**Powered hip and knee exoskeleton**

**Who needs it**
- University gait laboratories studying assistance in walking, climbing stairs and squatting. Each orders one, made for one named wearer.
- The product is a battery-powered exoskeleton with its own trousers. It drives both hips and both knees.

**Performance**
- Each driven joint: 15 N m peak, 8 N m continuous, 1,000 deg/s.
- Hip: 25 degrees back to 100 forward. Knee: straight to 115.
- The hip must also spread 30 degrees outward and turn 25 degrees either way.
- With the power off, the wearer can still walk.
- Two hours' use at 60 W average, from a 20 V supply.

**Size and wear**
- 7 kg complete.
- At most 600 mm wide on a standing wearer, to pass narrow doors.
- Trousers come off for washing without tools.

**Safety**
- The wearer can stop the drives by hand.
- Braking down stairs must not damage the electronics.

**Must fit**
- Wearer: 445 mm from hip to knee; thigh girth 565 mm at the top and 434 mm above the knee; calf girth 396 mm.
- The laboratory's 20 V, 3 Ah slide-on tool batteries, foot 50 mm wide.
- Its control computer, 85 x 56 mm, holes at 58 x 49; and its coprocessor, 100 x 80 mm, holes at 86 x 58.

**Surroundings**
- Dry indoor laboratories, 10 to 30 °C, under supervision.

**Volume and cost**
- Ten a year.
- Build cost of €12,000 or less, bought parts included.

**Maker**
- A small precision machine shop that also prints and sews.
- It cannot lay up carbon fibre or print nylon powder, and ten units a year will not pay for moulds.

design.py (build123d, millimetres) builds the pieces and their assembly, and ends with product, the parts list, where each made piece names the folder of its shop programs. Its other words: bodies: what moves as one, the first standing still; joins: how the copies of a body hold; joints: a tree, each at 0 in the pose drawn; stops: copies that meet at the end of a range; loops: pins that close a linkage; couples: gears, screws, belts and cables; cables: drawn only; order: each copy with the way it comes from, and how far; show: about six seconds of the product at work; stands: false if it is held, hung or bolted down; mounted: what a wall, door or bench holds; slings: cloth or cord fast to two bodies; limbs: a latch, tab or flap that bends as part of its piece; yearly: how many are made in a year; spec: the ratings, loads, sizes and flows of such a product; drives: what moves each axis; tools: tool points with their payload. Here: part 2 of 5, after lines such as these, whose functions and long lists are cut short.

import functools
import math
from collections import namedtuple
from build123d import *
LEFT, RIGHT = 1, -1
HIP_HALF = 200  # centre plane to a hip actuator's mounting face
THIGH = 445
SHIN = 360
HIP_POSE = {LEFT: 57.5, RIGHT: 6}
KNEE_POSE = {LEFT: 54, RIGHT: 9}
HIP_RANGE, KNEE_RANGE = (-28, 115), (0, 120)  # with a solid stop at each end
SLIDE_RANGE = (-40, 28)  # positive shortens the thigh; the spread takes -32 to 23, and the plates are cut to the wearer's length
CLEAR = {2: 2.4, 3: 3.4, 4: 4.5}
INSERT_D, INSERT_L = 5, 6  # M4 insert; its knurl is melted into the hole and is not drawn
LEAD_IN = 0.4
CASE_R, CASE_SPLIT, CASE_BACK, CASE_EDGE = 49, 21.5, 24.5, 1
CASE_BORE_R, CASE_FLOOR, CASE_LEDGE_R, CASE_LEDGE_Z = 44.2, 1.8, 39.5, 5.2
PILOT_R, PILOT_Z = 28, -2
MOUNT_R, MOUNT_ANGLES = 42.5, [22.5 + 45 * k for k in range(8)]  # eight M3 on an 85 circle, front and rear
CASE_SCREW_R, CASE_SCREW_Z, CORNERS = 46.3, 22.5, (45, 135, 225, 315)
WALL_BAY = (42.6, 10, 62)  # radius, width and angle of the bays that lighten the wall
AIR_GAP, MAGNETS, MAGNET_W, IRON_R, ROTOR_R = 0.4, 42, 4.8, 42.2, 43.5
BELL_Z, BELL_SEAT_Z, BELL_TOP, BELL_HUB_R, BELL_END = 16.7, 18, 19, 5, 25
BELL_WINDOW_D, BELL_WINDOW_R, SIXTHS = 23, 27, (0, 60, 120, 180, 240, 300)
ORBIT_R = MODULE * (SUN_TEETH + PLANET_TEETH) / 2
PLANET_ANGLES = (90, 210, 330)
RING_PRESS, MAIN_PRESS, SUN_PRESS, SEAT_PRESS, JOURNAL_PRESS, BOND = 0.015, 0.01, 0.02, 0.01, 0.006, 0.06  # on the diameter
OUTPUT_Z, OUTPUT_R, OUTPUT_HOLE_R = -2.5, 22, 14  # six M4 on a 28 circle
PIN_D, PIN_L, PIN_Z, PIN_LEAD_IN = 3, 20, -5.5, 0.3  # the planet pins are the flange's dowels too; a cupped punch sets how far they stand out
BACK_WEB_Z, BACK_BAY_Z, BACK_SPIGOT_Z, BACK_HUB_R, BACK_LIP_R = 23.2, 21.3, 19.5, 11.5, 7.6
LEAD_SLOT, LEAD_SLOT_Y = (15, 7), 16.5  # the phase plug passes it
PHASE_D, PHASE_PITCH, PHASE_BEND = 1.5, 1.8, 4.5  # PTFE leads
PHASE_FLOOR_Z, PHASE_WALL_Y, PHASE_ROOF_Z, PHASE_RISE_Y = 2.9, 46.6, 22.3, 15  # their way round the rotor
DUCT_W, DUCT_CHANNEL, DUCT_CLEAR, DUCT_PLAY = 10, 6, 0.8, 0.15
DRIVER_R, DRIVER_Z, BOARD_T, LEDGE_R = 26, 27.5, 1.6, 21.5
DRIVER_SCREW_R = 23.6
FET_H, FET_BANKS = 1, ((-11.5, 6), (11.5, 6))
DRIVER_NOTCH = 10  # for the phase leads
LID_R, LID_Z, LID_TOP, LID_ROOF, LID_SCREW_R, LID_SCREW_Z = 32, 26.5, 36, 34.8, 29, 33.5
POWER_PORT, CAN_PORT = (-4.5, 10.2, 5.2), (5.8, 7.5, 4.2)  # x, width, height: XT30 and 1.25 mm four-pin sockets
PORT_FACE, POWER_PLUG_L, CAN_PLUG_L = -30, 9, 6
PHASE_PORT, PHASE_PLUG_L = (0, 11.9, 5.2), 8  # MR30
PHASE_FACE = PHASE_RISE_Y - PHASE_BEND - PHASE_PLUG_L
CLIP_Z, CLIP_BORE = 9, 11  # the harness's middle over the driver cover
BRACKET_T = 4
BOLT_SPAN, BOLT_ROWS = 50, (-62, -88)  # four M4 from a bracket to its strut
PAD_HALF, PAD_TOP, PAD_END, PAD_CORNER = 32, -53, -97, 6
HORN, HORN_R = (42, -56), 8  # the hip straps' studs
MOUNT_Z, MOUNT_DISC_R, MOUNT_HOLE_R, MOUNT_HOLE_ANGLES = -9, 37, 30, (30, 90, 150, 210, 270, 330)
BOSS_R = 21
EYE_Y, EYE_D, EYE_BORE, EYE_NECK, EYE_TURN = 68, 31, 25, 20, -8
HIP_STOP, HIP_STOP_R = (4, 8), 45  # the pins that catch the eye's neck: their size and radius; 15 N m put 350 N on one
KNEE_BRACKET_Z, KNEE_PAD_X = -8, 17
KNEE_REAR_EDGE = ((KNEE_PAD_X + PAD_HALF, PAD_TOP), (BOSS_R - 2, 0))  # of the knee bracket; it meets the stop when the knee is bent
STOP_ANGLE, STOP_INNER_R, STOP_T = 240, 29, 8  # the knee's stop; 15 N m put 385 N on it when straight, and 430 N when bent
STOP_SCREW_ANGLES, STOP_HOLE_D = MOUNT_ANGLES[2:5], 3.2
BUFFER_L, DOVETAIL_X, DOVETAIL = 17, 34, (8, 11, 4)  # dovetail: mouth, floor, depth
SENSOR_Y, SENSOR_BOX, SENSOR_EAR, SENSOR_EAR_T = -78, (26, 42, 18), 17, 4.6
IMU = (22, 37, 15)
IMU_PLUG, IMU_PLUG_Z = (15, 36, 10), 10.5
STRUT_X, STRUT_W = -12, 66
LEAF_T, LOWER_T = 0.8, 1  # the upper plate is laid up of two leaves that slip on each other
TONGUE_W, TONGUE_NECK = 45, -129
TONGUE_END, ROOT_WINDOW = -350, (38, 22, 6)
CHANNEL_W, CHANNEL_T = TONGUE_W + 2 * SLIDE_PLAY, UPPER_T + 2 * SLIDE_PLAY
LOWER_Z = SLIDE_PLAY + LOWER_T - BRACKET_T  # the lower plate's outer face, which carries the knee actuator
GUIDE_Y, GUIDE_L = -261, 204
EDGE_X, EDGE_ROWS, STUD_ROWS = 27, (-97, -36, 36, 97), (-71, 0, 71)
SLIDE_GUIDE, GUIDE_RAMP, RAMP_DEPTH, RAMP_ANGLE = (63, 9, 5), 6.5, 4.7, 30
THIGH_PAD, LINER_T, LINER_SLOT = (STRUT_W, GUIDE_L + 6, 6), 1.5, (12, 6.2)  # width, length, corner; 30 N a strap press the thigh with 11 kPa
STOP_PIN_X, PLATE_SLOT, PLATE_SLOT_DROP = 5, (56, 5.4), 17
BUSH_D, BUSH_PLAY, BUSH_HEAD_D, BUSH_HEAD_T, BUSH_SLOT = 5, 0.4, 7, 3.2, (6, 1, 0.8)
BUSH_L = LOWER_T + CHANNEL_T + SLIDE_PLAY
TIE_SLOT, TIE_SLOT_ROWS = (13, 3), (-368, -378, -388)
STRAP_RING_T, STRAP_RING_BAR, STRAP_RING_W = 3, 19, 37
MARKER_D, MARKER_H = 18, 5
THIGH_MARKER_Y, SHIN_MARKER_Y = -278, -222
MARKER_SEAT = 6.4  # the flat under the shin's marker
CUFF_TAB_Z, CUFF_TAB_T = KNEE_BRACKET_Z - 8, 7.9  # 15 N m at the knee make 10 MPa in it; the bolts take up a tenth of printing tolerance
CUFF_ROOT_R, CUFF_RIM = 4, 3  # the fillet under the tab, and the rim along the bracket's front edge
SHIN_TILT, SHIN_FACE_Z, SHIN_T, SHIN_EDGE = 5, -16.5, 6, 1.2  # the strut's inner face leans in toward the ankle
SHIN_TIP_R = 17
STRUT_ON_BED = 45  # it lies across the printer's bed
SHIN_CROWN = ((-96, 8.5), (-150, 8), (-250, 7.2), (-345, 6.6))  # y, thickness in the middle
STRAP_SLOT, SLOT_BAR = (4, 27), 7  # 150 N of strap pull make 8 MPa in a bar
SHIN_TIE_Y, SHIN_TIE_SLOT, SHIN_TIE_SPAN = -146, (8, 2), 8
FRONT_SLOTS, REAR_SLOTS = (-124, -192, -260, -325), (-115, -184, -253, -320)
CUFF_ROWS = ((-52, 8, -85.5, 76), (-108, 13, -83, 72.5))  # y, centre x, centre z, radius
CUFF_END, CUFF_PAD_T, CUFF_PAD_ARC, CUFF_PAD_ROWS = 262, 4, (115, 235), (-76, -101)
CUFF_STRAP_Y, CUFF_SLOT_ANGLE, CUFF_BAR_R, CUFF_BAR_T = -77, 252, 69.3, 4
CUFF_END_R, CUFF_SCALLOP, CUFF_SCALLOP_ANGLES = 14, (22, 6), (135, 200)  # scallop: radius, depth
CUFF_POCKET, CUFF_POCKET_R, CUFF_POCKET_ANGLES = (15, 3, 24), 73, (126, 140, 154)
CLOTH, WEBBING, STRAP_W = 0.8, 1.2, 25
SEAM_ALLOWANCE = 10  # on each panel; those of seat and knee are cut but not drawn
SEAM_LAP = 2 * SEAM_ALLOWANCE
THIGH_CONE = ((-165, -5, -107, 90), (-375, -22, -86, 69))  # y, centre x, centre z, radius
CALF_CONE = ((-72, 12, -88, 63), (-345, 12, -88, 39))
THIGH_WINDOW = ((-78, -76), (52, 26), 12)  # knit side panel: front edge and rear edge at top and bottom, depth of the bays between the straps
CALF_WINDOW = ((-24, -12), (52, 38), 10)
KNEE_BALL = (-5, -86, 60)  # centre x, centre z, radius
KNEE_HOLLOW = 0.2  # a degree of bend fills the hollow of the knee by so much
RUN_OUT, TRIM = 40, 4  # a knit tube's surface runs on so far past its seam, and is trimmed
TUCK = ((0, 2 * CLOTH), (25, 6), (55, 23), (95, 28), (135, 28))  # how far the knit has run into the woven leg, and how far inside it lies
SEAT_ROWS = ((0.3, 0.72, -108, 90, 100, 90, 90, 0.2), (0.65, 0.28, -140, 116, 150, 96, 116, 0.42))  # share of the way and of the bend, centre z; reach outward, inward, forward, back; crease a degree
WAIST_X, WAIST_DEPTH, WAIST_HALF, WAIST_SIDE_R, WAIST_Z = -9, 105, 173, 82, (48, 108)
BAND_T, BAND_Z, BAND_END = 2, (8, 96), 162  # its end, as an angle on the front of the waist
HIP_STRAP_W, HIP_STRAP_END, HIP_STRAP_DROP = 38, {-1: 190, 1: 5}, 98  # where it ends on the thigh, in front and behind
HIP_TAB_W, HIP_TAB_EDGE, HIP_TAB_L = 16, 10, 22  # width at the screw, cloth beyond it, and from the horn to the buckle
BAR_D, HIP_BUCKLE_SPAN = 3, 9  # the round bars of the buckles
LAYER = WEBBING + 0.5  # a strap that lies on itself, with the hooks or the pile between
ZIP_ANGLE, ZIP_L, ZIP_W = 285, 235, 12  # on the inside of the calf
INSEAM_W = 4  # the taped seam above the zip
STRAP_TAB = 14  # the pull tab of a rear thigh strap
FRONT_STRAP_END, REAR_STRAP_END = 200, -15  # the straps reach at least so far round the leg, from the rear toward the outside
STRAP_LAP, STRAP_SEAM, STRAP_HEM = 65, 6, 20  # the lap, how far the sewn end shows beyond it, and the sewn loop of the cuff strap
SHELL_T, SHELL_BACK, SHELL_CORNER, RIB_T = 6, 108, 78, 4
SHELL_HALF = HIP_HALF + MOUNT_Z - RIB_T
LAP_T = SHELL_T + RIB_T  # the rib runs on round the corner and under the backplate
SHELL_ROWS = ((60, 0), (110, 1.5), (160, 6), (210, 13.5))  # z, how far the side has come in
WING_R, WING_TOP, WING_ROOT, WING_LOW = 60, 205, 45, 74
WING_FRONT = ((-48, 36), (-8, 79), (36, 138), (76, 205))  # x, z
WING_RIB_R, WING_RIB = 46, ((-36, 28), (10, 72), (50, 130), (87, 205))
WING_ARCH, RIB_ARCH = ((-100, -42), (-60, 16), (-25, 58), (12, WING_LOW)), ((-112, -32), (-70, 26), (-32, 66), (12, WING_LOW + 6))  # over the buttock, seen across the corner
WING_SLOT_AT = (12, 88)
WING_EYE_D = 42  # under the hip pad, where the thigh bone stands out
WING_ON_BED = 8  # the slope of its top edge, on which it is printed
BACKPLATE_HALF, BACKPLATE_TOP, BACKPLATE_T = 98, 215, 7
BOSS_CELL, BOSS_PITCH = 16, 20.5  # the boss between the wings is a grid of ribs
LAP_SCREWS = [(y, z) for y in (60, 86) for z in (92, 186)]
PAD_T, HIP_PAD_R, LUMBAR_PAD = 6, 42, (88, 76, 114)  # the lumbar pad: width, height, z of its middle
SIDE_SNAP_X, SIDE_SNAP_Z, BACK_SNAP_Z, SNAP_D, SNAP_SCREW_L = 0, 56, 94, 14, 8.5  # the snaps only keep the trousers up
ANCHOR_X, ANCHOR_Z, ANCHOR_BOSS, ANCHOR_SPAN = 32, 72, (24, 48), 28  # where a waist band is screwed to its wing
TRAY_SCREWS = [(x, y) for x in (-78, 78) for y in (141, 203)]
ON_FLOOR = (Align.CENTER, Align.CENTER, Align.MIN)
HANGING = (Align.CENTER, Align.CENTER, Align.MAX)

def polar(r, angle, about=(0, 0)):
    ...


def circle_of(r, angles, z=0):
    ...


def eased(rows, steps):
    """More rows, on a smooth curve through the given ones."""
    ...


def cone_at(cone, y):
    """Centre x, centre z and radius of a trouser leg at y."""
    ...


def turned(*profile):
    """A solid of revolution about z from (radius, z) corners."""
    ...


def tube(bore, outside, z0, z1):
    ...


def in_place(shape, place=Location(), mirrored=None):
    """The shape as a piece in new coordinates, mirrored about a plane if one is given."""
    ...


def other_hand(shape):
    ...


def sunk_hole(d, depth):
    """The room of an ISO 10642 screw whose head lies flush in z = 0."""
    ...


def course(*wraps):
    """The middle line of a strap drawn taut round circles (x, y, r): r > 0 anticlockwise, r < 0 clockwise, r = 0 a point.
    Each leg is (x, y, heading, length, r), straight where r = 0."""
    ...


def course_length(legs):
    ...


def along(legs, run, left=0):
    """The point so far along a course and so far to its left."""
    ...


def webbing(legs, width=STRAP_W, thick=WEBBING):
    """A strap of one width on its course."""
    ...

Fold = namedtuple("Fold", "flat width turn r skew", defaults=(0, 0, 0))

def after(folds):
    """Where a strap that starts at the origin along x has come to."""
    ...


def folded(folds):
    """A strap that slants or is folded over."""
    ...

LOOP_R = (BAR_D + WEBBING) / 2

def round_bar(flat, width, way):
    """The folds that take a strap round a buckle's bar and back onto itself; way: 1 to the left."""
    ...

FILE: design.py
def make_driver():
    """Three-phase bridge, controller and CAN transceiver on top, the angle sensor underneath on the axis."""
    with BuildPart() as driver:
        Cylinder(DRIVER_R - 0.3, BOARD_T, align=ON_FLOOR)
        with Locations(*circle_of(DRIVER_SCREW_R, CORNERS)):
            Hole(CLEAR[2] / 2)
        Box(5, 4.4, 1.1, align=HANGING)
        with BuildSketch():
            SlotCenterPoint((0, DRIVER_R), (0, LEAD_SLOT_Y), DRIVER_NOTCH)
        extrude(amount=BOARD_T, mode=Mode.SUBTRACT)
        with Locations(*[(x, y, BOARD_T) for x, y in FET_BANKS]):
            with GridLocations(0, 7, 1, 3):
                Box(5, 6, FET_H, align=ON_FLOOR)
        with Locations((-7, -12.5, BOARD_T), (7, -12.5, BOARD_T)):
            Box(9, 9, 1.4, align=ON_FLOOR)
        with Locations((0, 4, BOARD_T)):
            with GridLocations(38, 4.5, 2, 4):
                Box(5, 3, 2.5, align=ON_FLOOR)  # bus capacitors
        for x, width, height in (POWER_PORT, CAN_PORT):
            with Locations((x, PORT_FACE, BOARD_T + height / 2)):
                Box(width, 12, height, align=(Align.CENTER, Align.MIN, Align.CENTER))
                Box(width - 1.6, 10, height - 1.6, mode=Mode.SUBTRACT)
        x, width, height = PHASE_PORT
        with Locations((x, PHASE_FACE, BOARD_T + height / 2)):
            Box(width, 9, height, align=(Align.CENTER, Align.MAX, Align.CENTER))
            Box(width - 1.6, 10, height - 1.6, mode=Mode.SUBTRACT)
    return driver.part


def make_lead_duct():
    """It stands in a bay of the housing and shuts the phase leads off from the rotor, against the wall and the rear cover."""
    wall, top, end, room = WALL_BAY[0] + WALL_BAY[1] / 2 - BOND / 2, BACK_WEB_Z - DUCT_PLAY, PHASE_RISE_Y + PHASE_BEND, PHASE_D / 2 + DUCT_PLAY
    corner = (ROTOR_R + DUCT_CLEAR, BELL_TOP + DUCT_CLEAR)
    with BuildPart() as duct:
        with BuildSketch(Plane.YZ) as side:
            Polygon((corner[0], CASE_FLOOR), (wall, CASE_FLOOR), (wall, top), (end, top), (end, corner[1]), corner, align=None)
            fillet(side.vertices().sort_by_distance((*corner, 0))[0], 1.5)
        extrude(amount=DUCT_W / 2, both=True)
        Cylinder(wall, top, align=ON_FLOOR, mode=Mode.INTERSECT)
        with BuildSketch(Plane.YZ):
            Rectangle(CASE_R, CASE_BACK, align=Align.MIN)
            with Locations((0, PHASE_FLOOR_Z + room)):
                RectangleRounded(PHASE_WALL_Y - room, PHASE_ROOF_Z - PHASE_FLOOR_Z - 2 * room, PHASE_BEND - room, align=Align.MIN, mode=Mode.SUBTRACT)
        extrude(amount=DUCT_CHANNEL / 2, both=True, mode=Mode.SUBTRACT)
    return duct.part


def make_plug(port, length):
    """Its nose, along +y, sits in the socket."""
    _, width, height = port
    with BuildPart() as plug:
        Box(width, length, height, align=(Align.CENTER, Align.MAX, Align.CENTER))
        chamfer(plug.edges().filter_by(Axis.Y).group_by(Axis.X)[0], 1.2)  # the key
        Box(width - 1.6, 4.8, height - 1.6, align=(Align.CENTER, Align.MIN, Align.CENTER))
    return plug.part


def make_thermal_pad():
    with BuildPart() as pad:
        Box(6, 20, LID_ROOF - DRIVER_Z - BOARD_T - FET_H, align=ON_FLOOR)
    return pad.part


def make_cable_clip():
    """The harness runs through it along y."""
    with BuildPart() as clip:
        with BuildSketch():
            RectangleRounded(19, 19, 2)
        extrude(amount=3)
        with Locations((0, 0, CLIP_Z)):
            Cylinder(CLIP_BORE / 2 + 1.2, 4, rotation=(90, 0, 0))
            Cylinder(CLIP_BORE / 2, 4, rotation=(90, 0, 0), mode=Mode.SUBTRACT)
    return clip.part


def make_marker():
    with BuildPart() as marker:
        Cylinder(MARKER_D / 2, MARKER_H, align=ON_FLOOR)
        fillet(marker.edges().sort_by(Axis.Z)[-1], MARKER_H - 1)
    return marker.part


# ================================================================ hip and thigh
def bracket_bolts(x=0):
    return [(x + way * BOLT_SPAN / 2, y) for way in (-1, 1) for y in BOLT_ROWS]


def sensor_screws(x=0):
    return [(x + way * SENSOR_EAR, sum(BOLT_ROWS) / 2) for way in (-1, 1)]


def guide_holes(rows, x=STRUT_X, y=GUIDE_Y):
    return [(x + way * EDGE_X, y + row) for way in (-1, 1) for row in rows]


HORNS = [(way * HORN[0], HORN[1]) for way in (-1, 1)]
HIP_STOP_TURN = math.degrees(math.asin((EYE_NECK + HIP_STOP[0]) / 2 / HIP_STOP_R))  # from the neck's middle to a pin that touches it
HIP_STOPS = [polar(HIP_STOP_R, 90 + EYE_TURN + end + way * HIP_STOP_TURN) for way, end in zip((-1, 1), HIP_RANGE)]
STOP_ROWS = EDGE_ROWS[2], EDGE_ROWS[1]
STOP_PINS = [[(STRUT_X + way * STOP_PIN_X, GUIDE_Y + row) for way in (-1, 1)] for row in STOP_ROWS]


def output_plate(outline, z):
    """A plate with a boss that bolts on an actuator's output: six M4 on 28 and three dowels."""
    with BuildPart() as plate:
        with BuildSketch(Plane.XY.offset(z)):
            add(outline)
        extrude(amount=BRACKET_T)
        add(tube(0, 2 * BOSS_R, z, OUTPUT_Z))
        with Locations(*circle_of(OUTPUT_HOLE_R, SIXTHS, z)):
            add(sunk_hole(4, -z), rotation=(180, 0, 0), mode=Mode.SUBTRACT)
        with Locations(*circle_of(ORBIT_R, PLANET_ANGLES, OUTPUT_Z)):
            CounterSinkHole((PIN_D + 0.03) / 2, PIN_D / 2 + PIN_LEAD_IN, counter_sink_angle=90)
    return plate.part


def hip_mount_outline():
    with BuildSketch() as outline:
        Circle(MOUNT_DISC_R)
        Rectangle(EYE_NECK, EYE_Y, align=(Align.CENTER, Align.MIN))
        with Locations((0, EYE_Y)):
            Circle(EYE_D / 2)
        fillet(outline.vertices().filter_by(lambda v: abs(abs(v.X) - EYE_NECK / 2) < 0.01), 8)
    return outline.sketch


def make_hip_mount():
    with BuildPart() as mount:
        add(output_plate(hip_mount_outline(), MOUNT_Z))
        with Locations((0, EYE_Y)):
            Hole(EYE_BORE / 2)
        with Locations(*circle_of(MOUNT_HOLE_R, MOUNT_HOLE_ANGLES)):
            Hole(4 / 2)  # M4
    return mount.part


def hip_bracket_outline():
    half = [(MOUNT_R, 0), (MOUNT_R - 2, HORN[1] + 2 * HORN_R), (HORN[0] + 1.4 * HORN_R, HORN[1]), (PAD_HALF, HORN[1] - 2.2 * HORN_R), (PAD_HALF, PAD_END)]
    with BuildSketch() as outline:
        Polygon(*[(-x, y) for x, y in half], *half[::-1], align=None)
        Circle(CASE_R)
        fillet(outline.vertices().filter_by(lambda v: v.Y < -1), PAD_CORNER)
    return outline.sketch


def make_hip_bracket():
    with BuildPart() as bracket:
        extrude(hip_bracket_outline(), BRACKET_T, dir=(0, 0, -1))
        CounterSinkHole(PILOT_R + 0.1, PILOT_R + 0.1 + LEAD_IN, counter_sink_angle=90)
        with Locations(*circle_of(MOUNT_R, MOUNT_ANGLES, -BRACKET_T)):
            add(sunk_hole(3, BRACKET_T), rotation=(180, 0, 0), mode=Mode.SUBTRACT)
        with Locations(*bracket_bolts()):
            add(sunk_hole(4, BRACKET_T), mode=Mode.SUBTRACT)
        with Locations(*[(way * x, y) for x, y in HIP_STOPS for way in (-1, 1)]):
            Hole((HIP_STOP[0] - 0.02) / 2)  # each leg has pins in its own two
        with Locations(*HORNS):
            Hole(4 / 2)  # M4
        with Locations(*sensor_screws()):
            Hole(3 / 2)  # M3
    return bracket.part


def upper_plate_outline():
    front, rear, travel = STRUT_X - TONGUE_W / 2, STRUT_X + TONGUE_W / 2, SLIDE_RANGE[1] - SLIDE_RANGE[0]
    with BuildSketch() as outline:
        Polygon((front, PAD_TOP), (front, TONGUE_END), (rear, TONGUE_END), (rear, TONGUE_NECK), (PAD_HALF, PAD_END), (PAD_HALF, PAD_TOP), align=None)
        fillet(outline.vertices(), PAD_CORNER)
        Circle(WING_R + 1, mode=Mode.SUBTRACT)
        with Locations((0, SENSOR_Y)):
            RectangleRounded(*ROOT_WINDOW, mode=Mode.SUBTRACT)
        with Locations((STRUT_X, GUIDE_Y + sum(SLIDE_RANGE) / 2)):  # the stop bushes run in this window
            RectangleRounded(2 * (STOP_PIN_X + BUSH_PLAY) + BUSH_D, STOP_ROWS[0] - STOP_ROWS[1] + travel + BUSH_D + BUSH_PLAY, BUSH_D / 2, mode=Mode.SUBTRACT)
    return outline.sketch


@functools.cache
def make_upper_plate_left():
    """One leaf. Stiff in the plane of the drive; it bends and twists with the lower plate to let the hip spread and turn."""
    with BuildPart() as plate:
        extrude(upper_plate_outline(), LEAF_T / 2, both=True)
        with Locations(*bracket_bolts()):
            Hole(CLEAR[4] / 2)
    return plate.part


def make_upper_plate_right():
    return other_hand(make_upper_plate_left())


def lower_plate_outline():
    """About the knee's axis."""
    front, rear, top, end = STRUT_X - STRUT_W / 2, STRUT_X + STRUT_W / 2, THIGH + GUIDE_Y + GUIDE_L / 2, THIGH + GUIDE_Y - GUIDE_L / 2
    with BuildSketch() as outline:
        Polygon((front, top), (front, end), (front + 6, end - 20), (front + 6, 0), (rear - 8, 0), (rear - 8, end - 20), (rear, end), (rear, top), align=None)
        Circle(CASE_R)
        fillet(outline.vertices().filter_by(lambda v: 1 < v.Y < top - 1), 12)
        fillet(outline.vertices().group_by(Axis.Y)[-1], 4)
    return outline.sketch


@functools.cache
def make_lower_plate_left():
    with BuildPart() as plate:
        with BuildSketch():
            add(lower_plate_outline())
            Circle(PILOT_R + 0.1, mode=Mode.SUBTRACT)
            with Locations(*[(x, THIGH + y - PLATE_SLOT_DROP) for pair in STOP_PINS for x, y in pair]):
                SlotOverall(*PLATE_SLOT, rotation=90, mode=Mode.SUBTRACT)  # the stop bushes pass them, and grit falls out
            with Locations(*[(STRUT_X, THIGH + y) for y in TIE_SLOT_ROWS]):
                SlotOverall(*TIE_SLOT, mode=Mode.SUBTRACT)
        extrude(amount=-LOWER_T)
        with Locations(*circle_of(MOUNT_R, MOUNT_ANGLES), *guide_holes(EDGE_ROWS, y=THIGH + GUIDE_Y)):
            Hole(CLEAR[3] / 2)
        with Locations(*guide_holes(STUD_ROWS, y=THIGH + GUIDE_Y)):
            Hole(CLEAR[4] / 2)
    return plate.part


def make_lower_plate_right():
    return other_hand(make_lower_plate_left())


GUIDE_SCREWS, GUIDE_STOPS = ([(way * x, 0) for way in (-1, 1)] for x in (EDGE_X, STOP_PIN_X))


def make_slide_guide():
    """A short bridge over the tongue, which leaves both plates free to bend; the ramp toward +y picks the twisted tongue off the liner and leads it in."""
    length, land, thick = SLIDE_GUIDE
    with BuildPart() as guide:
        with Locations((0, GUIDE_RAMP / 2)):
            Box(length, land + GUIDE_RAMP, thick, align=HANGING)
        nose = guide.faces().sort_by(Axis.Y)[-1]
        chamfer(nose.edges().sort_by(Axis.Z)[-1], RAMP_DEPTH, angle=90 - RAMP_ANGLE, reference=nose)
        Box(CHANNEL_W, 3 * land, CHANNEL_T, align=HANGING, mode=Mode.SUBTRACT)
        with Locations(*GUIDE_SCREWS):
            Hole(3 / 2)  # M3
        with Locations(*GUIDE_STOPS):
            Hole(CLEAR[3] / 2)
    return guide.part


def make_thigh_liner():
    """It bridges the guides and covers the studs. The upper stop screws hold it; it slides on the lower ones' heads as the strut bends."""
    with BuildPart() as liner:
        with BuildSketch():
            RectangleRounded(*THIGH_PAD)
            with Locations(*[(x, STOP_ROWS[0]) for x, _ in GUIDE_STOPS]):
                Circle(CLEAR[3] / 2, mode=Mode.SUBTRACT)
            with Locations(*[(x, STOP_ROWS[1]) for x, _ in GUIDE_STOPS]):
                SlotOverall(*LINER_SLOT, rotation=90, mode=Mode.SUBTRACT)
            with Locations(*[(x, y) for x, _ in GUIDE_SCREWS for y in EDGE_ROWS]):
                Circle(CLEAR[4] / 2, mode=Mode.SUBTRACT)  # room for the tips of the guides' screws
        extrude(amount=-LINER_T)
    return liner.part


def make_thigh_pad():
    with BuildPart() as pad:
        with BuildSketch():
            RectangleRounded(*THIGH_PAD)
            with Locations(*[(x, STOP_ROWS[0]) for x, _ in GUIDE_STOPS]):
                Circle(LINER_SLOT[1] / 2, mode=Mode.SUBTRACT)
        extrude(amount=-PAD_T)
    return pad.part


def slide_bush_profile():
    top, c = BUSH_L + BUSH_HEAD_T, 0.15
    return [(0, 0), (BUSH_D / 2 - c, 0), (BUSH_D / 2, c), (BUSH_D / 2, BUSH_L), (BUSH_HEAD_D / 2, BUSH_L), (BUSH_HEAD_D / 2, top), (0, top)]


def make_slide_bush():
    with BuildPart() as bush:
        add(turned(*slide_bush_profile()))
        Hole(3 / 2)  # M3
        with BuildSketch(Plane.XY.offset(BUSH_L + BUSH_HEAD_T)):
            SlotOverall(*BUSH_SLOT[:2])  # for a screwdriver
        extrude(amount=-BUSH_SLOT[2], mode=Mode.SUBTRACT)
    return bush.part


def buffer_outline():
    """About the knee's axis; the bracket meets its face along +x."""
    mouth, floor, depth = DOVETAIL
    half = [(mouth / 2, -BUFFER_L), (floor / 2, -BUFFER_L - depth)]
    with BuildSketch() as outline:
        Circle(CASE_R)
        Circle(STOP_INNER_R, mode=Mode.SUBTRACT)
        Rectangle(2 * CASE_R, BUFFER_L, align=(Align.MIN, Align.MAX), mode=Mode.INTERSECT)
        Polygon(*[(DOVETAIL_X - x, y) for x, y in half], *[(DOVETAIL_X + x, y) for x, y in half[::-1]], align=None)
        fillet(outline.vertices().filter_by(lambda v: v.Y < -1 and abs(v.X - DOVETAIL_X) < mouth), 0.6)
        fillet(outline.vertices().sort_by_distance((STOP_INNER_R, 0, 0))[0], 3)  # clears the root of the spur
    return outline.sketch


def make_knee_buffer():
    with BuildPart() as buffer:
        extrude(buffer_outline(), STOP_T / 2, both=True)
    return buffer.part


STOP_HOLES = circle_of(MOUNT_R, [angle - STOP_ANGLE for angle in STOP_SCREW_ANGLES])


def knee_stop_outline():
    """The buffer sits on one end; the other meets the bracket's rear edge when the knee is fully bent."""
    bent = [(p.X, p.Y) for x, y in KNEE_REAR_EDGE for p in [(Rot(0, 0, KNEE_RANGE[1] - STOP_ANGLE) * Pos(x, y)).position]]
    with BuildSketch() as outline:
        Circle(CASE_R)
        Circle(STOP_INNER_R, mode=Mode.SUBTRACT)
        Polygon((2 * CASE_R, -BUFFER_L), (0, -BUFFER_L), *bent[::-1], (-2 * CASE_R, -2 * CASE_R), (2 * CASE_R, -2 * CASE_R), align=None, mode=Mode.INTERSECT)
        fillet(outline.vertices(), 1)
        add(buffer_outline(), mode=Mode.SUBTRACT)
    return outline.sketch


def make_knee_stop():
    """Three of the housing's screws hold it; it is turned over for the right leg."""
    with BuildPart() as stop:
        extrude(knee_stop_outline(), STOP_T / 2, both=True)
        with Locations(*STOP_HOLES):
            Hole(STOP_HOLE_D / 2)
    return stop.part


def make_strap_ring():
    """A triangle that sits on its stud, with the strap's bar toward +x; 150 N of strap pull make 75 MPa in the bar."""
    near, far = STRAP_RING_BAR - STRAP_RING_T / 2, STRAP_RING_BAR + STRAP_RING_T / 2
    with BuildPart() as ring:
        with BuildSketch() as outline:
            Polygon((-10, 0), (near - 3, -STRAP_RING_W / 2), (far, -STRAP_RING_W / 2), (far, STRAP_RING_W / 2), (near - 3, STRAP_RING_W / 2), align=None)
            fillet(outline.vertices().sort_by(Axis.X)[0], 6)
            fillet(outline.vertices().filter_by(lambda v: v.X > 1), 3)
        extrude(amount=STRAP_RING_T)
        with BuildSketch() as window:
            half = STRAP_SLOT[1] / 2
            Polygon((6.5, -7), (near - 3, -half), (near, -half), (near, half), (near - 3, half), (6.5, 7), align=None)
            fillet(window.vertices(), 0.9)
        extrude(amount=STRAP_RING_T, mode=Mode.SUBTRACT)
        Hole(CLEAR[4] / 2)
    return ring.part


# ================================================================ inertial units
def make_sensor_housing():
    with BuildPart() as housing:
        with BuildSketch():
            with Locations((0, SENSOR_Y)):
                RectangleRounded(*SENSOR_BOX[:2], 3)
        extrude(amount=SENSOR_BOX[2])
        chamfer(housing.edges().group_by(Axis.Z)[-1], 1)
        with BuildSketch():
            with Locations((0, sum(BOLT_ROWS) / 2)):
                SlotCenterToCenter(2 * SENSOR_EAR, 8)
        extrude(amount=SENSOR_EAR_T)
        with Locations((0, SENSOR_Y)):
            Box(IMU[0] + 0.4, IMU[1] + 0.4, IMU[2], align=ON_FLOOR, mode=Mode.SUBTRACT)
            Box(8, 20, SENSOR_BOX[2], align=ON_FLOOR, mode=Mode.SUBTRACT)  # window over the status lamp
        with Locations((0, SENSOR_Y - SENSOR_BOX[1] / 2)):
            Box(IMU_PLUG[0] - 2, 8, IMU[2], align=ON_FLOOR, mode=Mode.SUBTRACT)  # the socket's way out
        with Locations(*sensor_screws()):
            Hole(CLEAR[3] / 2)
    return housing.part


IMU_FACE = SENSOR_Y - SENSOR_BOX[1] / 2 - 1


def make_inertial_unit():
    with BuildPart() as unit:
        with Locations((0, SENSOR_Y)):
            Box(*IMU, align=ON_FLOOR)
        with Locations((0, IMU_FACE, IMU_PLUG_Z)):
            Box(IMU_PLUG[0] - 3, 16, IMU_PLUG[2] - 3)
    return unit.part


def make_sensor_plug():
    width, length, height = IMU_PLUG
    with BuildPart() as plug:
        with Locations((0, IMU_FACE - length / 2, IMU_PLUG_Z)):
            Box(width, length, height)
        fillet(plug.edges().filter_by(Axis.Y), 2)
        with Locations((0, IMU_FACE - 12, IMU_PLUG_Z + height / 2)):
            with GridLocations(8, 0, 2, 1):
                Box(1.5, 22, 4)  # guards beside the catch
        with Locations((0, IMU_FACE, IMU_PLUG_Z)):
            Box(width - 3, 16, height - 3, mode=Mode.SUBTRACT)
    return plug.part


def make_plug_lock():
    with BuildPart() as lock:
        with Locations((0, IMU_FACE - IMU_PLUG[1] + 6, IMU_PLUG_Z + IMU_PLUG[2] / 2)):
            Box(8, 8, 3, align=ON_FLOOR)
        chamfer(lock.edges().group_by(Axis.Z)[-1], 0.8)
    return lock.part


# ================================================================ knee and shin
def knee_bracket_outline():
    """A spur on its front edge meets the buffer when the knee is straight."""
    front, rear, spur = KNEE_PAD_X - PAD_HALF, KNEE_PAD_X + PAD_HALF, polar(CASE_R - 1, STOP_ANGLE)
    with BuildSketch() as outline:
        Polygon((0, 0), spur, (front, spur[1] - 4), (front, PAD_END), (rear, PAD_END), *KNEE_REAR_EDGE, align=None)
        Rectangle(-front, -PAD_TOP, align=Align.MAX)
        Circle(BOSS_R + 3)
        corners = outline.vertices().filter_by(lambda v: v.Y < -1).sort_by_distance((*spur, 0))
        for group, r in ((corners[:1], 1.5), (corners[1:2], 3.5), (corners[2:], PAD_CORNER)):
            fillet([outline.vertices().sort_by_distance(corner)[0] for corner in group], r)
    return outline.sketch


@functools.cache
def make_knee_bracket_left():
    with BuildPart() as bracket:
        add(output_plate(knee_bracket_outline(), KNEE_BRACKET_Z))
        with Locations(*[(x, y, KNEE_BRACKET_Z + BRACKET_T) for x, y in bracket_bolts(KNEE_PAD_X)]):
            add(sunk_hole(4, BRACKET_T), mode=Mode.SUBTRACT)
        with Locations(*sensor_screws(KNEE_PAD_X)):
            Hole(3 / 2)  # M3
    return bracket.part


def make_knee_bracket_right():
    return other_hand(make_knee_bracket_left())


SHIN_FACE = Pos(KNEE_PAD_X, 0, SHIN_FACE_Z) * Rot(SHIN_TILT, 0, 0)  # the strut's inner face, from the knee


def shin_half(y):
    """Half the strut's width."""
    return PAD_HALF + (SHIN_TIP_R - PAD_HALF) * (y - BOLT_ROWS[1]) / (SHIN_TIP_R - SHIN - BOLT_ROWS[1])


def slot_bar_x(y):
    """The middle of the bar outside a strap slot, from the strut's middle."""
    return round(shin_half(y)) + 2 - SLOT_BAR / 2


def strap_eye():
    """A round-ended strap slot along y, with a bar all round it."""
    with BuildPart() as eye:
        with BuildSketch():
            SlotCenterToCenter(STRAP_SLOT[1], STRAP_SLOT[0] + 2 * SLOT_BAR, rotation=90)
            SlotCenterToCenter(STRAP_SLOT[1], STRAP_SLOT[0], rotation=90, mode=Mode.SUBTRACT)
        extrude(amount=SHIN_T)
        chamfer(eye.edges().filter_by(Plane.XY), SHIN_EDGE)
    return eye.part

@functools.cache
def make_shin_strut_left():
    tip, from_knee = SHIN_TIP_R - SHIN, SHIN_FACE.inverse()
    slots = [(way * (slot_bar_x(y) - SLOT_BAR / 2 - STRAP_SLOT[0] / 2), y) for way, rows in ((-1, FRONT_SLOTS), (1, REAR_SLOTS)) for y in rows]
    with BuildPart() as strut:
        with BuildSketch():
            with BuildLine():
                edges = Polyline((-SHIN_TIP_R, tip), (-PAD_HALF, BOLT_ROWS[1]), (PAD_HALF, BOLT_ROWS[1]), (SHIN_TIP_R, tip))
                TangentArc(edges @ 1, edges @ 0, tangent=edges % 1)
            make_face()
        extrude(amount=SHIN_T, dir=(0, 0, 1))
        chamfer(strut.edges().filter_by(Plane.XY), SHIN_EDGE)
        with Locations(*slots):
            Box(STRAP_SLOT[0] + 4, sum(STRAP_SLOT) + 4, SHIN_T, align=ON_FLOOR, mode=Mode.SUBTRACT)
            add(strap_eye())
        with BuildSketch() as head:
            with Locations((0, (PAD_TOP + PAD_END) / 2)):
                Rectangle(2 * PAD_HALF, PAD_TOP - PAD_END)
            fillet(head.vertices().group_by(Axis.Y)[-1], PAD_CORNER)
        extrude(amount=-SHIN_FACE_Z)
        split(bisect_by=Plane(from_knee * Pos(0, 0, CUFF_TAB_Z)), keep=Keep.BOTTOM)
        for y, thick in SHIN_CROWN:
            half = shin_half(y) - SLOT_BAR - STRAP_SLOT[0]
            with BuildSketch(Plane.XZ.offset(-y)):
                with BuildLine():
                    ThreePointArc((-half, SHIN_T - 0.3), (0, thick), (half, SHIN_T - 0.3))
                    Polyline((half, SHIN_T - 0.3), (half, 2), (-half, 2), (-half, SHIN_T - 0.3))
                make_face()
        loft()
        with BuildSketch():
            with Locations((0, SHIN_TIE_Y)):
                with GridLocations(SHIN_TIE_SPAN, 0, 2, 1):
                    SlotOverall(*SHIN_TIE_SLOT, rotation=90)  # for the tie of the sensor's lead
        extrude(amount=-SHIN_FACE_Z, mode=Mode.SUBTRACT)
        with Locations((0, SHIN_MARKER_Y, MARKER_SEAT)):
            Cylinder(MARKER_D / 2 + 0.5, MARKER_H, align=ON_FLOOR, mode=Mode.SUBTRACT)
        with Locations(*[from_knee * Pos(x, y, CUFF_TAB_Z) for x, y in bracket_bolts(KNEE_PAD_X)]):
            Hole(INSERT_D / 2)
    return in_place(strut.part, Rot(0, 0, STRUT_ON_BED))


def make_shin_strut_right():
    return other_hand(make_shin_strut_left())


def cone_solid(rows, grow=0, seam=0):
    """A straight loft between circles (y, centre x, centre z, radius)."""
    with BuildPart() as cone:
        for y, x, z, r in rows:
            with BuildSketch(Plane.XZ.offset(-y)):
                with Locations(Pos(x, z) * Rot(0, 0, seam)):
                    Circle(r + grow)
        loft(ruled=True)
    return cone.part


def calf_sector(start, end, y0, y1):
    """A wedge about the calf's axis between two angles, counted from the rear toward the outside."""
    axis = CALF_CONE[0][1:3]
    with BuildPart() as wedge:
        with BuildSketch(Plane.XZ.offset(-y0)):
            Polygon(axis, *[polar(150, start + (end - start) * k / 4, axis) for k in range(5)], align=None)
        extrude(amount=y0 - y1)
    return wedge.part


def calf_rows(*levels):
    return [(y, *cone_at(CALF_CONE, y)) for y in levels]


CUFF_EAR_SLOT_X = KNEE_PAD_X + PAD_HALF + 1 + STRAP_SLOT[0] / 2


@functools.cache
def make_shin_cuff_left():
    """Its strap closes it to a ring, from the ear behind the tab to the slot in its inner end."""
    (top, *_), (bottom, *_) = CUFF_ROWS
    axis, front, rear, face = CALF_CONE[0][1:3], KNEE_PAD_X - PAD_HALF - 0.3, KNEE_PAD_X + PAD_HALF, CUFF_TAB_Z + CUFF_TAB_T
    root = front - CUFF_ROOT_R

    def facing(angle):
        """Its x runs round the calf toward the tab, its y up."""
        u, v = polar(1, angle)
        return Plane((axis[0], 0, axis[1]), (v, 0, -u), (u, 0, v))

    with BuildPart() as cuff:
        add(cone_solid(CUFF_ROWS))
        add(calf_sector(95, CUFF_END, top, bottom), mode=Mode.INTERSECT)
        with Locations((root, top, 0)):
            Box(PAD_HALF, top - bottom, 40, align=(Align.MIN, Align.MAX, Align.MAX), mode=Mode.SUBTRACT)  # room for the strut's head
        with BuildSketch(Plane.XZ.offset(-top)) as tab:  # with its blend into the ring, and the rim
            Polygon((root - 30, face - 34), (root, face - 24), (root, CUFF_TAB_Z), (rear, CUFF_TAB_Z), (rear, face), (root, face), (root - 9, face - 5), align=None)
            fillet(tab.vertices().sort_by_distance((root, CUFF_TAB_Z, 0))[0], CUFF_ROOT_R)
            with Locations((front - CUFF_RIM / 2, face)):
                RectangleRounded(CUFF_RIM, 2 * BRACKET_T, 1)
        extrude(amount=top - PAD_END)
        fillet(cuff.edges().filter_by(Axis.Z).group_by(Axis.X)[-1], PAD_CORNER)
        with Locations((CUFF_EAR_SLOT_X, CUFF_STRAP_Y, CUFF_TAB_Z)):
            add(strap_eye())
        add(cone_solid(calf_rows(top + 1, bottom - 1), CLOTH + CUFF_PAD_T), mode=Mode.SUBTRACT)
        with BuildSketch(Plane.XZ.offset(-top)):  # pockets between the ribs of the double wall
            with Locations(*[Pos(*polar(CUFF_POCKET_R, angle, axis)) * Rot(0, 0, angle + 90) for angle in CUFF_POCKET_ANGLES]):
                SlotOverall(*CUFF_POCKET[:2])
        extrude(amount=CUFF_POCKET[2], mode=Mode.SUBTRACT)
        with BuildSketch(facing(CUFF_SLOT_ANGLE)):
            with Locations((0, CUFF_STRAP_Y)):
                SlotCenterToCenter(STRAP_SLOT[1], STRAP_SLOT[0], rotation=90)
        with BuildSketch(*[facing(angle) for angle in CUFF_SCALLOP_ANGLES]):
            with Locations((0, bottom + CUFF_SCALLOP[1] - CUFF_SCALLOP[0])):
                Circle(CUFF_SCALLOP[0])
        with BuildSketch(facing(CUFF_END)):  # the inner end's round corner
            with Locations((CUFF_END_R - 0.5, bottom + CUFF_END_R - 0.5)):
                Rectangle(2 * CUFF_END_R, 2 * CUFF_END_R, align=Align.MAX)
                Circle(CUFF_END_R, mode=Mode.SUBTRACT)
        extrude(amount=2 * CUFF_BAR_R, mode=Mode.SUBTRACT)
        with Locations(*[(x, y, face) for x, y in bracket_bolts(KNEE_PAD_X)]):
            Hole(CLEAR[4] / 2, CUFF_TAB_T)
    return cuff.part


def make_shin_cuff_right():
    return other_hand(make_shin_cuff_left())


def make_cuff_pad():
    """About the calf's axis, and symmetric about +x."""
    (y0, _, _, r0), (y1, _, _, r1) = calf_rows(*CUFF_PAD_ROWS)
    arc, drop = CUFF_PAD_ARC[1] - CUFF_PAD_ARC[0], CUFF_PAD_T * math.sin(math.radians(SHIN_TILT))
    with BuildPart() as pad:
        with BuildSketch(Plane.XY.rotated((0, -arc / 2, 0))):
            Polygon((r1 + CLOTH, y1), (r1 + CLOTH + CUFF_PAD_T, y1 - drop), (r0 + CLOTH + CUFF_PAD_T, y0 - drop), (r0 + CLOTH, y0), align=None)
        revolve(axis=Axis.Y, revolution_arc=arc)
    return pad.part


# ================================================================ pelvic shell
def shell_body(side, back, corner):
    """The left half of the body that the shell is cut from: upright round the hips, drawn in toward the waist."""
    def plan(inset):
        with BuildSketch() as sketch:
            Polygon((-2 * WING_R, inset - side), (back, inset - side), (back, -WING_ROOT), (-2 * WING_R, -WING_ROOT), align=None)
            fillet(sketch.vertices().group_by(Axis.X)[-1].sort_by(Axis.Y)[0], corner)
        return sketch.sketch

    with BuildPart() as body:
        for z, inset in SHELL_ROWS:
            with BuildSketch(Plane.XY.offset(z)):
                add(plan(inset))
        loft()
        with BuildSketch(Plane.XY.offset(SHELL_ROWS[0][0])):
            add(plan(0))
        extrude(amount=-SHELL_ROWS[0][0] - WING_R - 10)
    return body.part


def wing_profile(r, front, rear):
    """A side view, drawn through the body: a round end on the hip, the front edge rising from it, and the corners that close it behind."""
    start, end = polar(r, 143), polar(r, -40)
    with BuildPart() as prism:
        with BuildSketch(Plane.XZ):
            with BuildLine():
                ThreePointArc(start, polar(r, 230), end)
                Spline(start, *front[1:])
                Polyline(front[-1], *rear, end)
            make_face()
        extrude(amount=HIP_HALF)
    return prism.part


def under_arch(arch):
    with BuildPart() as prism:
        with BuildSketch(Plane((0, 0, 0), (1, 1, 0), (1, -1, 0))):
            with BuildLine():
                Spline(*arch, tangents=((0.6, 1), (1, 0)))
                Polyline(arch[-1], (90, arch[-1][1]), (90, -80), (arch[0][0], -80), arch[0])
            make_face()
        extrude(amount=HIP_HALF + 20)
    return prism.part


ANCHOR_ROWS, ANCHOR_FACE = [ANCHOR_Z + way * ANCHOR_SPAN / 2 for way in (-1, 1)], WAIST_HALF + BAND_T


@functools.cache
def make_pelvic_wing_left():
    inner_side, inner_back = SHELL_HALF - SHELL_T, SHELL_BACK - SHELL_T
    with BuildPart() as rib:
        add(shell_body(SHELL_HALF + RIB_T, SHELL_BACK + RIB_T, SHELL_CORNER + RIB_T))
        add(wing_profile(WING_RIB_R, WING_RIB, [(130, WING_TOP + 4), (130, 74)]), mode=Mode.INTERSECT)
        add(under_arch(RIB_ARCH), mode=Mode.SUBTRACT)
    with BuildPart() as wing:
        add(shell_body(SHELL_HALF, SHELL_BACK, SHELL_CORNER))
        add(wing_profile(WING_R, WING_FRONT, [(130, WING_TOP + 4), (130, 50)]), mode=Mode.INTERSECT)
        add(under_arch(WING_ARCH), mode=Mode.SUBTRACT)
        add(rib.part)
        split(bisect_by=Plane(Pos(SHELL_BACK, 0, WING_TOP) * Rot(0, -WING_ON_BED, 0)), keep=Keep.BOTTOM)
        add(shell_body(inner_side, inner_back, SHELL_CORNER - SHELL_T), mode=Mode.SUBTRACT)
        with Locations(*[Pos(0, -inner_side, 0) * Rot(0, -EYE_TURN, 0) * Rot(-90, 0, 0) * Pos(at) for at in circle_of(MOUNT_HOLE_R, MOUNT_HOLE_ANGLES)]):
            add(sunk_hole(4, LAP_T), mode=Mode.SUBTRACT)
        with Locations(*[Pos(inner_back, -y, z) * Rot(0, -90, 0) for y, z in LAP_SCREWS]):
            add(sunk_hole(4, LAP_T + 1), mode=Mode.SUBTRACT)
        with BuildSketch(Plane.YZ.offset(ANCHOR_X)):  # the waist band's anchor; its ramp prints without support
            low, high, root = ANCHOR_Z - ANCHOR_BOSS[1] / 2, ANCHOR_Z + ANCHOR_BOSS[1] / 2, inner_side + 1
            Polygon((-root, low), (-ANCHOR_FACE, low), (-ANCHOR_FACE, high), (-root, high + root - ANCHOR_FACE), align=None)
        extrude(amount=ANCHOR_BOSS[0] / 2, both=True)
        with Locations(*[Pos(ANCHOR_X, -ANCHOR_FACE, z) * Rot(-90, 0, 0) for z in ANCHOR_ROWS]):
            Hole(INSERT_D / 2, INSERT_L + 2)
        with Locations(Pos(SIDE_SNAP_X, BAND_T - inner_side, SIDE_SNAP_Z) * Rot(-90, 0, 0)):
            Cone(SNAP_D / 2 + 2 * BAND_T, SNAP_D / 2, 2 * BAND_T, align=HANGING)
            Hole(1.2, SNAP_SCREW_L + 0.5)
        with BuildSketch(Plane.XZ):
            Circle(WING_EYE_D / 2)
            with Locations(polar(WING_EYE_D / 2 + 2, WING_ON_BED - 90)):  # the eye's roof prints without support
                Rectangle(WING_R, WING_R, 45 + WING_ON_BED, Align.MIN, Mode.INTERSECT)
            with Locations(WING_SLOT_AT):
                SlotOverall(*TIE_SLOT, rotation=60)
        extrude(amount=HIP_HALF, mode=Mode.SUBTRACT)
    return in_place(wing.part, Rot(0, WING_ON_BED, 0))


def make_pelvic_wing_right():
    return in_place(make_pelvic_wing_left(), mirrored=Plane.XZ)


def make_backplate():
    """Drawn like the trays: x to the right, y up, z to the rear from the wings' backs."""
    with BuildPart() as plate:
        with BuildSketch():
            with Locations((0, (WING_LOW + BACKPLATE_TOP) / 2)):
                RectangleRounded(2 * BACKPLATE_HALF, BACKPLATE_TOP - WING_LOW, 12)
        extrude(amount=BACKPLATE_T)
        with Locations((0, (WING_LOW + WING_TOP) / 2)):
            Box(2 * WING_ROOT - 0.6, WING_TOP - WING_LOW, LAP_T, align=HANGING)  # the wings butt against this
        with BuildSketch():
            with Locations((0, (WING_LOW + WING_TOP) / 2)):
                with GridLocations(BOSS_PITCH, BOSS_PITCH, 4, 6):
                    RectangleRounded(BOSS_CELL, BOSS_CELL, 3)
            with Locations((0, BACK_SNAP_Z)):
                Circle(SNAP_D / 2, mode=Mode.SUBTRACT)
        extrude(amount=-LAP_T, mode=Mode.SUBTRACT)
        with Locations(*[(way * x, y) for x, y in LAP_SCREWS for way in (-1, 1)], *TRAY_SCREWS):
            Hole(INSERT_D / 2)
        with Locations((0, BACK_SNAP_Z, -LAP_T)):
            Hole(1.2, SNAP_SCREW_L + 0.5)
    return plate.part


# ================================================================ trousers
def cloth(face, thick=CLOTH):
    with BuildPart() as panel:
        add(Solid.thicken(face, thick))
    return panel.part


def side_window(cone, window, straps, lap=0):
    """What the knit side panel takes of a trouser leg: the woven panel reaches out to each front strap and falls back between them."""
    (top, *_), (bottom, _, middle, _) = cone
    front, rear, depth = window

    def edge(y, bay=0, way=-1):
        (first, last), (centre, _, r) = rear if way > 0 else front, cone_at(cone, y)
        x = first + (last - first) * (y - top) / (bottom - top) - bay
        return centre + r * math.sin(math.asin((x - centre) / r) + way * lap / r), y

    with BuildPart() as prism:
        with BuildSketch():
            with BuildLine():
                last = top + 1
                for upper, lower in zip(straps, straps[1:]):
                    Line(edge(last), edge(upper - STRAP_W / 2))
                    last = lower + STRAP_W / 2
                    ThreePointArc(edge(upper - STRAP_W / 2), edge((upper + lower) / 2, depth / 2), edge(last))
                Polyline(edge(last), edge(bottom - 1), edge(bottom - 1, way=1), edge(top + 1, way=1), edge(top + 1))
            make_face()
        extrude(amount=middle)
    return prism.part


THIGH_STRAPS = [GUIDE_Y + row for row in STUD_ROWS[::-1]]
THIGH_LEG, CALF_LEG = (THIGH_CONE, THIGH_WINDOW, THIGH_STRAPS), (CALF_CONE, CALF_WINDOW, FRONT_SLOTS)


def zip_place(hand):
    """On the calf's hem, y up the zip and z off the cloth."""
    y, x, z, r = CALF_CONE[1]
    return Pos(hand * x, y, z) * Rot(0, hand * (90 - ZIP_ANGLE), 0) * Pos(0, 0, r + CLOTH) * Rot(SHIN_TILT, 0, 0)


def make_zip():
    with BuildPart() as fastener:
        with Locations((0, ZIP_L / 2, -0.2)):
            Box(ZIP_W, ZIP_L, 0.8, align=ON_FLOOR)
            Box(4, ZIP_L, 2, align=ON_FLOOR)
        with Locations((0, 8, 0.5)):
            Box(8, 10, 3.5, align=ON_FLOOR)  # slider
        with Locations((0, -1, 3)):
            Box(6, 20, 1.2, align=ON_FLOOR)  # its pull
    return fastener.part


def inseam_ends(hand):
    return [Vector(hand * u, y, v) for y, x, z, r in THIGH_CONE for u, v in [polar(r + CLOTH, ZIP_ANGLE, (x, z))]]


def inseam_place(hand):
    """On the middle of the thigh's inseam, x along it and z off the cloth."""
    (top, bottom), (u, v) = inseam_ends(hand), polar(1, ZIP_ANGLE)
    return Location(Plane((top + bottom) / 2, top - bottom, (top - bottom).cross(Vector(-v, 0, hand * u))))


def make_inseam_tape():
    top, bottom = inseam_ends(LEFT)
    with BuildPart() as tape:
        Box(round((top - bottom).length), INSEAM_W, CLOTH, align=ON_FLOOR)
    return tape.part


def leg_face(leg, knit, hand):
    """The inner face of a woven panel, or of the knit panel that closes it on the outside of the leg and laps under both its edges."""
    skin = cone_solid(leg[0], -CLOTH * knit, seam=270 if knit else 90).faces().sort_by(SortBy.AREA)[-1]
    if leg == CALF_LEG and not knit:
        skin -= zip_place(LEFT) * Box(2, 2 * ZIP_L - 8, 4)
    face = (skin & side_window(*leg, SEAM_LAP) if knit else skin - side_window(*leg)).faces()[0]
    face = face if hand == LEFT else face.mirror(Plane.YZ)
    spot = face.position_at(0.5, 0.5)
    x, z, _ = cone_at(leg[0], spot.Y)
    return face if face.normal_at(spot).dot(spot - (hand * x, spot.Y, z)) > 0 else -face


def make_woven_panel(leg, hand):
    return cloth(leg_face(leg, False, hand))


def make_knit_panel(leg, hand):
    return cloth(leg_face(leg, True, hand))


ALL_ROUND = [0.9995 * angle for angle in range(-180, 181, 10)]  # from inseam to inseam


def skin_through(rows):
    """A smooth face through rows of points, with its normal outward."""
    face = Shell.make_loft([Wire([Edge.make_spline(row, parameters=list(range(len(row))))]) for row in map(list, eased(rows, 2))]).faces()[0]
    return face if face.normal_at().Z > 0 else -face


def oval(place, hand, outward, inward, forward, back):
    """A row round y; angles count from the outside toward the rear."""
    return [(place * Pos(hand * v * (back if v > 0 else forward), 0, u * (outward if u > 0 else inward))).position for u, v in (polar(1, angle) for angle in ALL_ROUND)]


def leg_rows(place, hand, cone, levels):
    return [oval(place * Pos(hand * x, y, z), hand, *[r - inset] * 4) for y, inset in levels for x, z, r in [cone_at(cone, y)]]


def tucked_in(place, hand, cone, way):
    """The knit runs on inside the woven leg, where it is trimmed square to this way: its rows, and the plane of the trim."""
    hem = leg_rows(place, hand, cone, [(cone[0][0] - TRIM, 0)])[0]
    return leg_rows(place, hand, cone, [(cone[0][0] - run, inset) for run, inset in TUCK]), Plane(max(hem, key=Vector(way).dot), z_dir=-Vector(way))


def knee_skin(hand, bend):
    """The knee bent so far, and the planes of its ends. From the knee, in the thigh's axes."""
    thigh, hem, (x, z, r) = Pos(0, THIGH, -LOWER_Z), THIGH_CONE[1][0], KNEE_BALL
    upper = leg_rows(thigh, hand, THIGH_CONE, [(hem + RUN_OUT, 0), (hem, 0)])
    lower, trim = tucked_in(Rot(0, 0, hand * bend), hand, CALF_CONE, (hand, 0, 0) if bend > 45 else (0, -1, 0))
    ball = oval(Rot(0, 0, hand * bend / 2) * Pos(hand * x, 0, z), hand, r, r, r, r + KNEE_HOLLOW * bend)
    return skin_through([*upper, ball, *lower]), [Plane.XZ.offset(-THIGH - hem), trim]


def waist_circles(grow=0):
    """The waist is an oval of four arcs: back, right, front and left, each as (x, y, r)."""
    side_y = WAIST_HALF - WAIST_SIDE_R
    long_r = (side_y ** 2 + WAIST_DEPTH ** 2 - WAIST_SIDE_R ** 2) / (2 * (WAIST_DEPTH - WAIST_SIDE_R))
    return ((WAIST_X + WAIST_DEPTH - long_r, 0, long_r + grow), (WAIST_X, side_y, WAIST_SIDE_R + grow),
            (WAIST_X - WAIST_DEPTH + long_r, 0, long_r + grow), (WAIST_X, -side_y, WAIST_SIDE_R + grow))


def on_circle(circle, angle):
    return *polar(abs(circle[2]), angle, circle), 0


def seat_skin(hand, bend):
    """One side of the trousers between waist and thigh, and the planes of its edges. From the hip, in the pelvis's axes."""
    thigh, (hem, x, *_) = Rot(0, 0, -hand * bend), THIGH_CONE[0]
    back, right, front, left = waist_circles(-CLOTH)
    waist = course(on_circle(left, 270), left, back, right, front, left, on_circle(left, 270))
    plan = [along(waist, course_length(waist) * (angle / 360 % 1)) for angle in ALL_ROUND]
    upper = [[Vector(hand * u, z, -v - HIP_HALF) for u, v in plan] for z in (WAIST_Z[0] + RUN_OUT, WAIST_Z[0])]
    low, high = (thigh * Pos(hand * x, hem)).position, Vector(hand * WAIST_X, WAIST_Z[0])
    middle = [oval(Pos(low + (high - low) * share + (0, 0, z)) * Rot(0, 0, -hand * bend * turn), hand, outward, inward, forward - crease * bend, rear + crease * bend)
              for share, turn, z, outward, inward, forward, rear, crease in SEAT_ROWS[::-1]]
    lower, trim = tucked_in(thigh, hand, THIGH_CONE, (-hand, 0, 0) if bend > 45 else (0, -1, 0))
    return skin_through([*upper, *middle, *lower]), [Plane.XZ.offset(-WAIST_Z[0]), trim, Plane.XY.offset(CLOTH / 2 - HIP_HALF)]


def knit_tube(skin, edges):
    for plane in edges:
        skin = ShapeList(skin.split(plane.offset(-TRIM), Keep.ALL)).faces().sort_by(Axis(plane.origin, plane.z_dir))[-1]
    with BuildPart() as knit:
        add(cloth(skin))
        for plane in edges:
            split(bisect_by=plane)
    return knit.part


def make_knee_panel(hand):
    return knit_tube(*knee_skin(hand, KNEE_POSE[hand]))


def make_seat_panel(hand):
    return knit_tube(*seat_skin(hand, HIP_POSE[hand]))


def waist_course():
    """Its ends lap at the back."""
    back, right, front, left = waist_circles(-CLOTH / 2)
    under, allowance = waist_circles(-1.6 * CLOTH)[0], math.degrees(SEAM_ALLOWANCE / back[2])
    return course(on_circle(back, -allowance), back, right, front, left, under, on_circle(under, allowance))


def make_waist_panel():
    return webbing(waist_course(), WAIST_Z[1] - WAIST_Z[0], CLOTH)


# ================================================================ straps, belt and pads; a leg strap's x and y are the leg's x and z
def leg_strap_course(sleeve, way, bar, bar_r, tab=0):
    """From its seam on the trouser leg under a bar, round it and back on itself. sleeve: the leg's circles under both edges; way: -1 in front, 1 behind."""
    reach, centre = REAR_STRAP_END if way > 0 else FRONT_STRAP_END, sleeve[1][:2]
    clear = max((x - centre[0]) * u + (z - centre[1]) * v + r for x, z, r in sleeve for u, v in (polar(1, angle) for angle in range(reach, 90 - way * 30, way * 5)))
    r = clear + CLOTH + WEBBING / 2
    leg, hook, lap = (*centre, way * r), (*bar, -way * (bar_r + WEBBING / 2)), (*centre, -way * (r + LAYER))
    x, z, *_ = course(on_circle(leg, reach), leg, hook, lap, on_circle(lap, reach))[-1]
    lapped = math.degrees(math.atan2(z - centre[1], x - centre[0]) - way * STRAP_LAP / r)
    end = way * min(way * reach, way * lapped)
    tail = [(*polar(r + LAYER + 3.3, end - 4, centre), 3), (*polar(r + tab, end - 9, centre), 0)] if tab else [on_circle(lap, end)]
    return course(on_circle(leg, end - way * math.degrees(STRAP_SEAM / r)), leg, hook, lap, *tail)


def thigh_strap_course(way, row):
    y = THIGH_STRAPS[row]
    sleeve = [cone_at(THIGH_CONE, y + edge * STRAP_W / 2) for edge in (-1, 1)]
    return leg_strap_course(sleeve, way, (STRUT_X + way * (EDGE_X + STRAP_RING_BAR), LOWER_Z + STRAP_RING_T / 2), 2.1, STRAP_TAB * (way > 0))


def shin_strap_course(way, row):
    """In the axes of the strut's inner face."""
    y = (REAR_SLOTS if way > 0 else FRONT_SLOTS)[row]
    tilted = [(p.Y, p.X, p.Z, r) for level, x, z, r in CALF_CONE for p in [(SHIN_FACE.inverse() * Pos(x, level, z)).position]]
    sleeve = [(x, z + 0.5, r + 0.1) for x, z, r in (cone_at(tilted, y + edge * STRAP_W / 2) for edge in (-1, 1))]
    return leg_strap_course(sleeve, way, (way * slot_bar_x(y), SHIN_T / 2), SLOT_BAR / 2 + 0.2)


def make_thigh_strap(way, row):
    return webbing(thigh_strap_course(way, row))


def make_shin_strap(way, row):
    return webbing(shin_strap_course(way, row))


def cuff_strap_course():
    """Sewn round the cuff's ear; round the back of the calf, through the slot in the cuff's inner end and back on itself."""
    *centre, r = cone_at(CALF_CONE, CUFF_STRAP_Y + STRAP_W / 2)
    r += CLOTH + WEBBING / 2
    calf, lap, ear = (*centre, -r), (*centre, r + LAYER), (CUFF_EAR_SLOT_X + (STRAP_SLOT[0] + SLOT_BAR) / 2, CUFF_TAB_Z + SHIN_T / 2, (SLOT_BAR + WEBBING) / 2 + 0.2)
    edges = (CUFF_SLOT_ANGLE + math.degrees((STRAP_SLOT[0] + CUFF_BAR_T) / 2 / CUFF_BAR_R), CUFF_END - math.degrees(CUFF_BAR_T / 2 / CUFF_BAR_R))
    bar = [(*polar(CUFF_BAR_R, angle, centre), CUFF_BAR_T / 2 + 1.6 * WEBBING) for angle in edges]
    taut = course((ear[0] + STRAP_HEM, ear[1], 0), ear, calf, on_circle(calf, 0))[2:]
    hem = [(*along(taut, STRAP_HEM + SLOT_BAR, LAYER), 0), (*along(taut, 1.5 * SLOT_BAR, LAYER + LOOP_R), -LOOP_R)]
    return course(*hem, ear, calf, *bar, lap, on_circle(lap, 0))


def make_cuff_strap():
    return webbing(cuff_strap_course())


def hip_strap_way(hand, way):
    """From a horn of the hip bracket, slanting down round the thigh to the top of the woven panel: where it starts, and its two folds."""
    _, x, z, r = THIGH_CONE[0]
    thigh, edge = (x, z, -way * (r + CLOTH + WEBBING / 2 - 0.2)), (way * (HORN[0] + HORN_R), -3, -way * (3 + WEBBING / 2))
    legs = course((way * HORN[0], WEBBING / 2, 0), edge, thigh, on_circle(thigh, HIP_STRAP_END[way]))
    slant = hand * math.atan2(HIP_STRAP_DROP, course_length(legs))
    start = Pos(*legs[0][:2]) * Rot(0, 0, legs[0][2]) * Rot(0, -math.degrees(slant), 0)
    return start, [Fold(flat[3] / math.cos(slant), HIP_STRAP_W, math.degrees(arc[3] / arc[4]), abs(arc[4]), math.degrees(slant)) for flat, arc in (legs[:2], legs[2:4])]


def hip_tab_pattern(hand, way):
    """Sewn round the buckle's first bar, with both ends under the horn's screw."""
    start, (edge, _) = hip_strap_way(hand, way)
    edge = edge._replace(flat=edge.flat + HIP_TAB_EDGE, width=HIP_TAB_W + 6)
    there = [Fold(0, HIP_TAB_W), edge, *round_bar(HIP_TAB_L, HIP_STRAP_W, way)]
    back = Fold(after(there[2:]).position.X, edge.width, -edge.turn, edge.r + LAYER, -edge.skew)
    return start * Pos(-HIP_TAB_EDGE, 0), [*there, back, Fold(edge.flat, HIP_TAB_W)]


def make_hip_tab(hand, way):
    start, folds = hip_tab_pattern(hand, way)
    with BuildPart() as tab:
        add(folded(folds))
        with Locations((HIP_TAB_EDGE, 0)):
            Cylinder(CLEAR[4] / 2, 4 * LAYER, rotation=(90, 0, 0), mode=Mode.SUBTRACT)
    return tab.part


def hip_buckle_place(hand, way):
    """Between its two bars, with x along the strap and z across it."""
    start, (edge, _) = hip_strap_way(hand, way)
    return start * after([edge]) * Pos(HIP_TAB_L + HIP_BUCKLE_SPAN / 2, way * LOOP_R)


def make_hip_buckle():
    with BuildPart() as buckle:
        with BuildSketch(Plane.XZ):
            RectangleRounded(HIP_BUCKLE_SPAN + BAR_D, HIP_STRAP_W + 3 * BAR_D, 1.5 * BAR_D)
            RectangleRounded(HIP_BUCKLE_SPAN - BAR_D, HIP_STRAP_W + BAR_D, BAR_D / 2, mode=Mode.SUBTRACT)
        extrude(amount=BAR_D / 2, both=True)
        fillet(buckle.edges().filter_by(Plane.XZ), BAR_D / 2 - 0.1)
    return buckle.part


def hip_strap_pattern(hand, way):
    """From its seam on the trousers round the buckle's second bar and back on itself; undone, it frees the trousers from the bracket."""
    start, (edge, thigh) = hip_strap_way(hand, way)
    there = [Fold(0, HIP_STRAP_W, -thigh.turn, thigh.r, -thigh.skew), *round_bar(thigh.flat - HIP_TAB_L - HIP_BUCKLE_SPAN, HIP_STRAP_W, -way)]
    back = Fold(after(there[1:]).position.X, HIP_STRAP_W, thigh.turn + way * math.degrees(STRAP_SEAM / thigh.r), thigh.r + LAYER, thigh.skew)
    return start * after([edge, thigh]) * Rot(0, 0, 180), [*there, back]


def make_hip_strap(hand, way):
    return folded(hip_strap_pattern(hand, way)[1])
